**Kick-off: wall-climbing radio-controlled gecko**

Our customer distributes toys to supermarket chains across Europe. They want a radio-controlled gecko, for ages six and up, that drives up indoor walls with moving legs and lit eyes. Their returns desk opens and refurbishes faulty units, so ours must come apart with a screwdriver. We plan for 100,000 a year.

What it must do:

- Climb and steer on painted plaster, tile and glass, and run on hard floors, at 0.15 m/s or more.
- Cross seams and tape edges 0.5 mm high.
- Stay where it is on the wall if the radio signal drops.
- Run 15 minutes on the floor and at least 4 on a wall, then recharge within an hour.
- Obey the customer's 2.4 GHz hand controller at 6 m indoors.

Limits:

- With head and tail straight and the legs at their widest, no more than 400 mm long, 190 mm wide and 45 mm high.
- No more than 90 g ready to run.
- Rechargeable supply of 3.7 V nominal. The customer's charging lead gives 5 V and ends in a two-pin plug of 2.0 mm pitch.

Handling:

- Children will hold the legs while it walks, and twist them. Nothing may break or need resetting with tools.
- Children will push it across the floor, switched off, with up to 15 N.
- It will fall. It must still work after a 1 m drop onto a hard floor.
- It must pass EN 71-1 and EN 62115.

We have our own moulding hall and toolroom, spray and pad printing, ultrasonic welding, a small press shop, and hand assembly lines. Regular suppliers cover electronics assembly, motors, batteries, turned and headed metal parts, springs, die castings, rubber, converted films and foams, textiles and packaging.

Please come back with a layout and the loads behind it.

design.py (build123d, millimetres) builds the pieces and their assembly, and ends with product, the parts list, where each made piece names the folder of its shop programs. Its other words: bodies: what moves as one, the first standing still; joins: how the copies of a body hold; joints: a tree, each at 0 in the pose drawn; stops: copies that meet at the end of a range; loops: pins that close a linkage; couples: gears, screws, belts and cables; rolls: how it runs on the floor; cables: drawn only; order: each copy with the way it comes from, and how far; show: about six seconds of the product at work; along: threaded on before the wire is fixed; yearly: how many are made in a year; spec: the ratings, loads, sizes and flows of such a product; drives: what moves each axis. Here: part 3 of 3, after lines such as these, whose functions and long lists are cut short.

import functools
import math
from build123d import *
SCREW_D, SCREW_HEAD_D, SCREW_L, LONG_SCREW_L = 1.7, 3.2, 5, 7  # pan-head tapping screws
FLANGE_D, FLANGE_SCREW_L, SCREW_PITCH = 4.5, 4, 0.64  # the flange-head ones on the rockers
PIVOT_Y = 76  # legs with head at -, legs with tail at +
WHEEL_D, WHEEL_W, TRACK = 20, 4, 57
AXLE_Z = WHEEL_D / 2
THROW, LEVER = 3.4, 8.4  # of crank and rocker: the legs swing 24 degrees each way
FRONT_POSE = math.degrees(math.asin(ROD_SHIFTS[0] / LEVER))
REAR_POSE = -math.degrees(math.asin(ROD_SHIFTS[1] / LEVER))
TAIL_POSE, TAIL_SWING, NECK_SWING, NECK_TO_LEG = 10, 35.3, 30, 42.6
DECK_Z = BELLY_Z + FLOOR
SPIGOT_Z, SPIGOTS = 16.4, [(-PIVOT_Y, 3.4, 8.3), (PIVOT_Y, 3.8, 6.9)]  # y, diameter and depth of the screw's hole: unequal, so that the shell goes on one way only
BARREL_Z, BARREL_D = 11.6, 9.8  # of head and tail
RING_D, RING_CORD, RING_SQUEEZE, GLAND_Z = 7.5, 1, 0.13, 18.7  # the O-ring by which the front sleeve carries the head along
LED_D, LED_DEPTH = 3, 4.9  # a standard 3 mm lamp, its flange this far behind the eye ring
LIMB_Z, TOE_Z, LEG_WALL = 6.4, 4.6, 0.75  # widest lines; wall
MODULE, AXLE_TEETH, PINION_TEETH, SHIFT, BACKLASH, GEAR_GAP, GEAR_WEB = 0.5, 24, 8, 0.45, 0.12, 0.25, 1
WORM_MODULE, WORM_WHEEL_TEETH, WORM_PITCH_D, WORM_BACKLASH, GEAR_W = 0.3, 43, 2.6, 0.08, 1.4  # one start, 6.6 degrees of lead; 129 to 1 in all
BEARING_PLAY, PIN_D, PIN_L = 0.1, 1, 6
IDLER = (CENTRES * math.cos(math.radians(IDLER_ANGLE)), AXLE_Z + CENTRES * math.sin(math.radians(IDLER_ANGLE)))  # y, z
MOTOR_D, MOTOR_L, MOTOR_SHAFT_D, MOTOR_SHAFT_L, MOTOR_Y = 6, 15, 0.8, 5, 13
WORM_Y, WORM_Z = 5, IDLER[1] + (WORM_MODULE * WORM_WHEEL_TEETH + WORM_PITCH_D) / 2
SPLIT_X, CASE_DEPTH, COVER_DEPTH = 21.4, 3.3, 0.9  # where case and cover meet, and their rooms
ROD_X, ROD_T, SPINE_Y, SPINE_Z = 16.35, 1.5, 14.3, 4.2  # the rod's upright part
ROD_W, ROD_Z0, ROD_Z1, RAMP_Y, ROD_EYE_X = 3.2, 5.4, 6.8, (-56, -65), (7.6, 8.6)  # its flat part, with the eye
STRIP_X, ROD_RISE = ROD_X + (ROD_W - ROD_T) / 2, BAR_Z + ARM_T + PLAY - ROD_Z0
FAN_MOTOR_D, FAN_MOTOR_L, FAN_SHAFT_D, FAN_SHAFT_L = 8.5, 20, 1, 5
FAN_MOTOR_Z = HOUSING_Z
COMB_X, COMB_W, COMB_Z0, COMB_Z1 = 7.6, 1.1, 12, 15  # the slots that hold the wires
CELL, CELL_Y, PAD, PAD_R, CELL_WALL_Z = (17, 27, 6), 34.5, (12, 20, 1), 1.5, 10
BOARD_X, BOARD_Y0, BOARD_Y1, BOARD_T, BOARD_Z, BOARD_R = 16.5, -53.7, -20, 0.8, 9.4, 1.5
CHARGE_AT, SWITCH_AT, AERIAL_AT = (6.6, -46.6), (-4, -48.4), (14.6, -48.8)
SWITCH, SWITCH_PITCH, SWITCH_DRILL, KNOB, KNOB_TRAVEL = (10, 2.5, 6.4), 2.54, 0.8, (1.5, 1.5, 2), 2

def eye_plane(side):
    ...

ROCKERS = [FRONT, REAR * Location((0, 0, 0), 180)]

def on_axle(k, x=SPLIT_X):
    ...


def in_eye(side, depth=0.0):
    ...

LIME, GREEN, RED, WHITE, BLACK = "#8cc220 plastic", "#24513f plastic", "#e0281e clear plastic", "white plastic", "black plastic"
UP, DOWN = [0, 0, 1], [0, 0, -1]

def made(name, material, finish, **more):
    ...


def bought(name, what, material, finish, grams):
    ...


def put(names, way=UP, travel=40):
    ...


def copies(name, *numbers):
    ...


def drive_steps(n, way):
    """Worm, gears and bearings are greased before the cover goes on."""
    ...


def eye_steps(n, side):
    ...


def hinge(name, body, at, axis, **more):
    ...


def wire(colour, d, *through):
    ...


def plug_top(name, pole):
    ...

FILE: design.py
def leads():
    """Two wires from each load and from the cell to its plug, and the aerial. The eyes' wires lie in a bow that takes up the head's swing."""
    back, out = MOTOR_Y + MOTOR_L, []
    for pole, (colour, s) in enumerate((("red", -1), ("black", 1))):
        out += [wire(colour, COMB_W, ("frame", (4 + s, CELL_Y - CELL[1] / 2 + 2, DECK_Z + PAD[2] + CELL[2]), UP), ("frame", (6 + s, 16, 16 + 0.6 * s), (0.2, -1, 0)),
                     ("frame", (COMB_X, 0, COMB_Z0 + 1.2 + 0.6 * s), (0, -1, 0)), ("frame", (4.6 + s, -17, 22), (-0.2, -1, 0)), plug_top("cell", pole)),
                wire(colour, 0.8, ("frame", (1.5 * s, 0, FAN_MOTOR_Z + FAN_MOTOR_L), UP), ("frame", (2 + s, -4.5, 33.2), (0.5, -1, 0)), ("frame", (10 + s, -17, 26), (0.3, -0.8, -0.6)), plug_top("fan", pole)),
                wire(colour, 0.6, ("frame", (-SPLIT_X, -back, WORM_Z - 0.6 * s), (0, -1, 0)), ("frame", (-18, -33.4, 20.4 - 0.6 * s), (1, 0, 0)), plug_top("right", pole)),
                wire(colour, 0.6, ("frame", (SPLIT_X, back, WORM_Z + 0.6 * s), (0, 1, 0)), ("frame", (16, 33.8, 21 + 0.6 * s), (-1, 0, 0)), ("frame", (-4, 19, 19 + 0.6 * s), (-0.7, -1, -0.4)),
                     ("frame", (-COMB_X + 0.25 * s, 0, COMB_Z0 + 0.6 + 0.25 * s), (0, -1, 0)), ("frame", (-10.5, -29, 23 + 0.6 * s), (-0.2, -1, 0)), plug_top("left", pole))]
        for side in (1, -1):
            z, gap = 16 + 0.4 * s, side * (BARREL_D / 2 + 0.7)
            out.append(wire(colour, 0.6, ("head", (in_eye(side, LED_DEPTH + 3.4) * Location((side * s * 1.2, 0, 0))).position, (0, 0.6, -0.8 if s < 0 else -0.2)),
                            ("head", (side * 5, -PIVOT_Y - 19, z), (0, 1, 0)), ("head", (gap, -PIVOT_Y - 5, z), (0, 1, 0)), ("head", (gap, -PIVOT_Y + 2, z), (0, 1, 0)),
                            ("frame", (side * 3 + 2, -60, z + 4), (-0.2, 1, 0.25)), ("frame", (-8 + side * 0.7, -47, z + 7), (-1, 0.4, 0)), plug_top("eyes", pole + side + 1)))
    return out + [wire("white", 0.6, ("frame", (*AERIAL_AT, BOARD_Z + BOARD_T), UP), ("frame", (16.5, -42, 19), (0.2, 1, 0.3)), ("frame", (19, -24, 22), (0, 1, 0)))]


WHEEL_MOTOR, FAN_MOTOR = "coreless DC motor 6 x 15, 3.7 V 0.9 W, knurled shaft", "coreless DC motor 8.5 x 20, 3.7 V 5 W, knurled shaft"
SLIDE_SWITCH, SCREW, LONG_SCREW = "slide switch SPDT 10 x 2.5 x 6.4, 0.5 A", f"TAPPING {SCREW_D}x{SCREW_L}", f"TAPPING {SCREW_D}x{LONG_SCREW_L}"
SIDES = (("left", 1, 1), ("right", 2, -1))
PLUGS = ("Motor", "Right motor", "Lamp", "Fan", "Power")
HEAD_STRAIGHT, TAIL_STRAIGHT = FRONT_POSE, REAR_POSE - TAIL_POSE

product = {
    "name": "Wall-climbing RC gecko",
    "yearly": 100000,
    "pieces": {
        **made("Chassis", "ABS", LIME), **made("Back shell", "ABS", GREEN), **made("Head", "ABS", LIME), **made("Jaw", "ABS", GREEN),
        **made("Tongue", "PC", RED), **made("Eye lens", "PC", RED), **made("Tail", "TPU", LIME), **made("Leg bar", "PA6", LIME),
        **made("Front left leg", "PP", LIME), **made("Front right leg", "PP", LIME), **made("Rear left leg", "PP", LIME), **made("Rear right leg", "PP", LIME),
        **made("Side skirt", "PET", BLACK, flexible=True), **made("End skirt", "PET", BLACK, flexible=True),
        **made("Fan frame", "PA6", BLACK), **made("Impeller", "PA6", BLACK), **made("Gear case", "PA6", BLACK), **made("Gear cover", "PA6", BLACK),
        **made("Worm", "acetal (POM)", WHITE), **made("Idler gear", "PA6", WHITE), **made("Axle gear", "acetal (POM)", WHITE), **made("Crank", "PA6", WHITE),
        **made("Axle", "cold-heading steel C10C", "nickel"), **made("Wheel", "PA6", WHITE), **made("Tyre", "silicone", "grey rubber"),
        **made("Push rod", "acetal (POM)", LIME), **made("Rocker", "acetal (POM)", LIME, flexible=True), **made("Cell pad", "foam", "black foam"), **made("Board", "FR4", "green"),
        **bought("Wheel motor", WHEEL_MOTOR, "steel", "nickel", 1.7), **bought("Wheel rotor", WHEEL_MOTOR, "steel", "steel", 0.08),
        **bought("Fan motor", FAN_MOTOR, "steel", "nickel", 4.75), **bought("Fan rotor", FAN_MOTOR, "steel", "steel", 0.15),
        **bought("Cell", "lithium polymer cell 3.7 V 170 mAh, 20C discharge and 2C charge, with protection circuit and a PTC thermistor in series as its fuse", "aluminium", "aluminium", 5),
        **bought("Switch", SLIDE_SWITCH, "PA6", BLACK, 0.25), **bought("Switch knob", SLIDE_SWITCH, "PA6", BLACK, 0.02),
        **bought("Charging socket", "JST PH header 2-pin, 2 A", "PA6", WHITE, 0.12),
        **bought("Tilt sensor", "three-axis accelerometer 2 x 2 x 1, surface mount", "PA6", BLACK, 0.01),
        **bought("Power socket", "JST EH header 2-pin, 3 A", "PA6", WHITE, 0.14), **bought("Power plug", "JST EH plug 2-pin, 3 A", "PA6", WHITE, 0.12),
        **bought("Fan socket", "JST PH header 2-pin, 2 A", "PA6", WHITE, 0.12), **bought("Fan plug", "JST PH plug 2-pin, 2 A", "PA6", WHITE, 0.1),
        **bought("Motor socket", "PicoBlade header 2-pin, 1 A", "PA6", WHITE, 0.05), **bought("Motor plug", "PicoBlade plug 2-pin, 1 A", "PA6", WHITE, 0.04),
        **bought("Right motor socket", "PicoBlade header 3-pin, 1 A", "PA6", WHITE, 0.07), **bought("Right motor plug", "PicoBlade plug 3-pin, 1 A", "PA6", WHITE, 0.05),
        **bought("Lamp socket", "PicoBlade header 4-pin, 1 A", "PA6", WHITE, 0.09), **bought("Lamp plug", "PicoBlade plug 4-pin, 1 A", "PA6", WHITE, 0.07),
        "Eye lamp": {"bought": f"LED {LED_D}", "finish": RED}, "Idler pin": {"bought": f"ISO2338 {PIN_D}x{PIN_L}"}, "Friction ring": {"bought": f"ORING {RING_D}x{RING_CORD}"},
        **{f"{name} screw": {"bought": SCREW} for name in ("Case", "Drive", "Fan", "Board", "Jaw")}, **{f"{name} screw": {"bought": LONG_SCREW} for name in ("Leg", "Shell")},
        "Rod screw": {"bought": f"flange-head tapping screw {SCREW_D} x {FLANGE_SCREW_L}, flange {FLANGE_D}", "material": "steel", "finish": "zinc steel",
                      "threads": [{"male": True, "d": SCREW_D, "pitch": -SCREW_PITCH, "from": [0, 0, 0], "to": [0, 0, -FLANGE_SCREW_L]}]},
    },
    "bodies": {
        "frame": ["Chassis-1"], "fan": ["Impeller-1", "Fan rotor-1"], "tail": ["Tail-1"], "knob": ["Switch knob-1"],
        **{f"{side} {body}": [f"{name}-{n}" for name in names] for side, n, _ in SIDES for body, names in (
            ("wheel", ("Axle", "Axle gear", "Crank", "Wheel", "Tyre")), ("idler", ("Idler gear",)), ("rotor", ("Wheel rotor", "Worm")), ("rod", ("Push rod",)))},
        "front legs": ["Leg bar-1", "Rocker-1", "Rod screw-1", "Friction ring-1", "Front left leg-1", "Front right leg-1", *copies("Leg screw", 1, 2)],
        "rear legs": ["Leg bar-2", "Rocker-2", "Rod screw-2", "Rear left leg-1", "Rear right leg-1", *copies("Leg screw", 3, 4)],
        "head": ["Head-1", "Jaw-1", "Tongue-1", *copies("Eye lens", 1, 2), *copies("Eye lamp", 1, 2), *copies("Jaw screw", 1, 2)],
    },
    "joins": [
        *[[f"{a}-{n}", f"{b}-{n}", how] for n in (1, 2) for a, b, how in (
            ("Worm", "Wheel rotor", "press"), ("Axle gear", "Axle", "press"), ("Crank", "Axle", "press"), ("Wheel", "Axle", "press"), ("Eye lamp", "Eye lens", "glue"),
            ("Tyre", "Wheel", "press"),  # stretched over the rim's bead
            ("Rocker", "Leg bar", "clamp"))],
        *[[f"{name} plug-1", f"{name} socket-1", "press"] for name in PLUGS],  # all plugs have a friction latch and pull out by hand
        ["Impeller-1", "Fan rotor-1", "press"], ["Fan motor-1", "Fan frame-1", "press"], ["Tongue-1", "Jaw-1", "glue"],
        *[[name, "Head-1", "glue"] for name in copies("Eye lens", 1, 2)], ["Cell-1", "Cell pad-1", "glue"],
        *[[name, "Chassis-1", "glue"] for name in ("Cell pad-1", *copies("Side skirt", 1, 2), *copies("End skirt", 1, 2))],  # adhesive tape; on the skirts along the seat only
        *[[name, "Board-1", "solder"] for name in ("Switch-1", "Charging socket-1", "Tilt sensor-1", *[f"{name} socket-1" for name in PLUGS])],
    ],
    "joints": [
        *[joint for side, n, way in SIDES for joint in (
            hinge(f"{side} wheel", f"{side} wheel", (way * TRACK / 2, 0, AXLE_Z), (1, 0, 0)),
            hinge(f"{side} idler", f"{side} idler", (way * SPLIT_X, way * IDLER[0], IDLER[1]), (1, 0, 0)),
            hinge(f"{side} rotor", f"{side} rotor", (way * SPLIT_X, way * MOTOR_Y, WORM_Z), (0, 1, 0)),
            {"name": f"{side} rod", "type": "slide", "on": "frame", "moves": f"{side} rod", "at": [way * ROD_X, 0, ROD_Z1 - 1], "axis": [0, 1, 0]})],
        hinge("fan", "fan", (0, 0, FAN_MOTOR_Z), UP),
        hinge("front legs", "front legs", (0, -PIVOT_Y, LIMB_Z), UP), hinge("rear legs", "rear legs", (0, PIVOT_Y, LIMB_Z), UP),
        # Head and tail ride on their leg bars and swing with them, so that no leg runs into either. Each can be set on its bar by hand;
        # a head that is left more than 6 degrees off the middle meets the shell in the first stride, and slips back on its O-ring at 20 N mm
        hinge("neck", "head", (0, -PIVOT_Y, SPIGOT_Z), UP, on="front legs", range=[HEAD_STRAIGHT - NECK_TO_LEG, NECK_SWING], holds_by=["Friction ring-1", "Head-1"]),
        hinge("tail", "tail", (0, PIVOT_Y, SPIGOT_Z), UP, on="rear legs", range=[TAIL_STRAIGHT - TAIL_SWING, TAIL_STRAIGHT + TAIL_SWING], holds_by=["Tail-1", "Leg bar-2"]),
        {"name": "switch", "type": "slide", "on": "frame", "moves": "knob", "at": [*SWITCH_AT, DECK_Z], "axis": [1, 0, 0], "range": [0, KNOB_TRAVEL]},
    ],
    "stops": [{"joint": "neck", "at": NECK_SWING, "between": ["Head-1", "Back shell-1"]}, {"joint": "neck", "at": HEAD_STRAIGHT - NECK_TO_LEG, "between": ["Jaw-1", "Front right leg-1"]},
              *[{"joint": "tail", "at": TAIL_STRAIGHT + way * TAIL_SWING, "between": ["Tail-1", f"Rear {side} leg-1"]} for side, way in (("right", 1), ("left", -1))],
              *[{"joint": "switch", "at": at, "between": ["Switch knob-1", "Switch-1"]} for at in (0, KNOB_TRAVEL)]],
    "loops": [*[{"between": [f"{side} rod", f"{side} wheel"], "type": "slot", "along": UP, "axis": [1, 0, 0], "at": list((on_axle(n - 1, ROD_X) * Location((THROW, 0, 0))).position)} for side, n, _ in SIDES],
              *[{"between": [rod, legs], "type": "slot", "along": [1, 0, 0], "axis": UP, "at": list((place * Location((LEVER, 0, ROD_Z1 + ROD_RISE - 0.7))).position)}
                for rod, legs, place in zip(("left rod", "right rod"), ("front legs", "rear legs"), ROCKERS)]],
    "couples": [couple for side, n, _ in SIDES for couple in (
        {"follows": f"{side} idler", "drive": f"{side} wheel", "ratio": -AXLE_TEETH / PINION_TEETH, "between": [f"Idler gear-{n}", f"Axle gear-{n}"]},
        {"follows": f"{side} rotor", "drive": f"{side} idler", "ratio": WORM_WHEEL_TEETH, "between": [f"Worm-{n}", f"Idler gear-{n}"]})],
    # A wheel motor gives 0.18 mN m at 27,000 rpm and 0.55 stalled. Greased (friction 0.12), the worm passes 47 %, or 38 % with its thrust face, and the spur stage 92 %:
    # 129 to 1 leaves 8 and 24 mN m, and 209 rpm, at the wheel. Climbing takes 6.3 mN m a wheel: 3.9 for the weight, the rest for skirts, skid, and the legs with head or tail.
    # The fan makes about 0.8 kPa, or 3 N, and 1.7 N keeps the tyres from slipping; its peak is what the controller's limit of 1.6 A lets the motor give
    "drives": [*[{"joint": f"{side} wheel", "by": [f"Wheel motor-{n}", f"Wheel rotor-{n}"], "rated": 0.008, "peak": 0.024, "speed": 1250} for side, n, _ in SIDES],
               {"joint": "fan", "by": ["Fan motor-1", "Fan rotor-1"], "rated": 0.0007, "peak": 0.0009, "speed": 216000}],
    "rolls": {"along": [0, -1, 0], "wheels": [["left wheel", "Tyre-1"], ["right wheel", "Tyre-2"]]},
    # Rails: the cell, 3.7 V at 1.8 A on a wall and 3 A at most (it gives 3.4), through the switch's transistor Q1 to the drives, the controller U1 and the eyes; 3.0 V at 15 mA from U3 for the radio and the tilt sensor U6;
    # 5 V at 0.26 A from the charging socket to U4, which fills the cell in 45 minutes while D2 holds Q1 off. Cell: the Power plug, 3 A.
    # Wheel motors: the bridges Q3 to Q10, 0.25 A each and 0.7 stalled, by the Motor plug and the Right motor plug, 1 A. Fan motor: Q2, 1.3 A, by the Fan plug, 2 A.
    # U1 reads the current at the shunt R5. It starts the fan on a ramp and holds it to 1.6 A (it would take 4 stalled), and drops a wheel that stalls for half a second while the fan runs on.
    # With a minute's charge left on a wall, 30 mAh, it drives down by the tilt sensor.
    # Eye lamps: Q11, 6 mA each, by the Lamp plug through the neck. Radio U5: the wire aerial. The slide switch cuts every drive; the worms hold the wheels without power.
    "cables": leads(),

    "order": [
        *[step for _, n, way in SIDES for step in drive_steps(n, way) + eye_steps(n, way)],
        {"group": "fan", "steps": [{"put": ["Fan frame-1"]}, put(["Fan motor-1", "Fan rotor-1"]), put("Impeller-1", DOWN, 15)]},
        {"group": "board", "steps": [{"put": ["Board-1"]}, put(["Tilt sensor-1", *[f"{name} socket-1" for name in PLUGS]], UP, 10),
                                     put(["Switch-1", "Switch knob-1"], DOWN, 10), put("Charging socket-1", DOWN, 10)]},
        *[{"group": f"{end.lower()} legs", "steps": [{"put": [f"Leg bar-{n}"]}, put([f"{end} left leg-1", f"{end} right leg-1"], UP, 15), put(copies("Leg screw", 2 * n - 1, 2 * n), DOWN, 10),
                                                        put(f"Rocker-{n}", UP, 15)]}
          for end, n in (("Front", 1), ("Rear", 2))],
        {"group": "jaw", "steps": [{"put": ["Jaw-1"]}, put("Tongue-1", UP, 20)]},
        {"group": "head", "steps": [{"put": ["Head-1"]}, *[{"put": [f"@eye {n}"], "path": [list(eye_plane(way).z_dir * -4.2), [0, 0, -25]]} for _, n, way in SIDES],
                                    put("@jaw", DOWN, 25), put(copies("Jaw screw", 1, 2), DOWN, 25)]},
        {"put": ["Chassis-1"]}, put("@front legs"), put("@rear legs"), put(copies("Push rod", 1, 2)), put(copies("Rod screw", 1, 2)), put("@fan"), put(copies("Fan screw", 1, 2)),
        put("@board"), put(copies("Board screw", 1, 2, 3)), put("@drive 1"), put("@drive 2"), put(copies("Drive screw", 1, 2, 3, 4)),
        put("Cell pad-1"), put("Cell-1"), put("@head"), put("Friction ring-1"), put("Tail-1"), *[put(f"{name} plug-1") for name in PLUGS],
        put("Back shell-1"), put(copies("Shell screw", 1, 2), DOWN, 30), put(copies("Side skirt", 1, 2), DOWN, 10), put(copies("End skirt", 1, 2), DOWN, 10),
    ],
    "show": [{"move": {"neck": HEAD_STRAIGHT, "tail": TAIL_STRAIGHT}, "seconds": 0.6}, {"move": {"switch": KNOB_TRAVEL}, "seconds": 0.3}, {"light": True, "seconds": 0.2},
             {"move": {"fan": 1080}, "seconds": 0.4}, {"move": {"roll": 330, "fan": 10800}, "seconds": 4.8, "steady": True}],
    "spec": {"grams": 70, "size": [356, 155, 40], "volts": 3.7, "run_hours": 0.25},
}
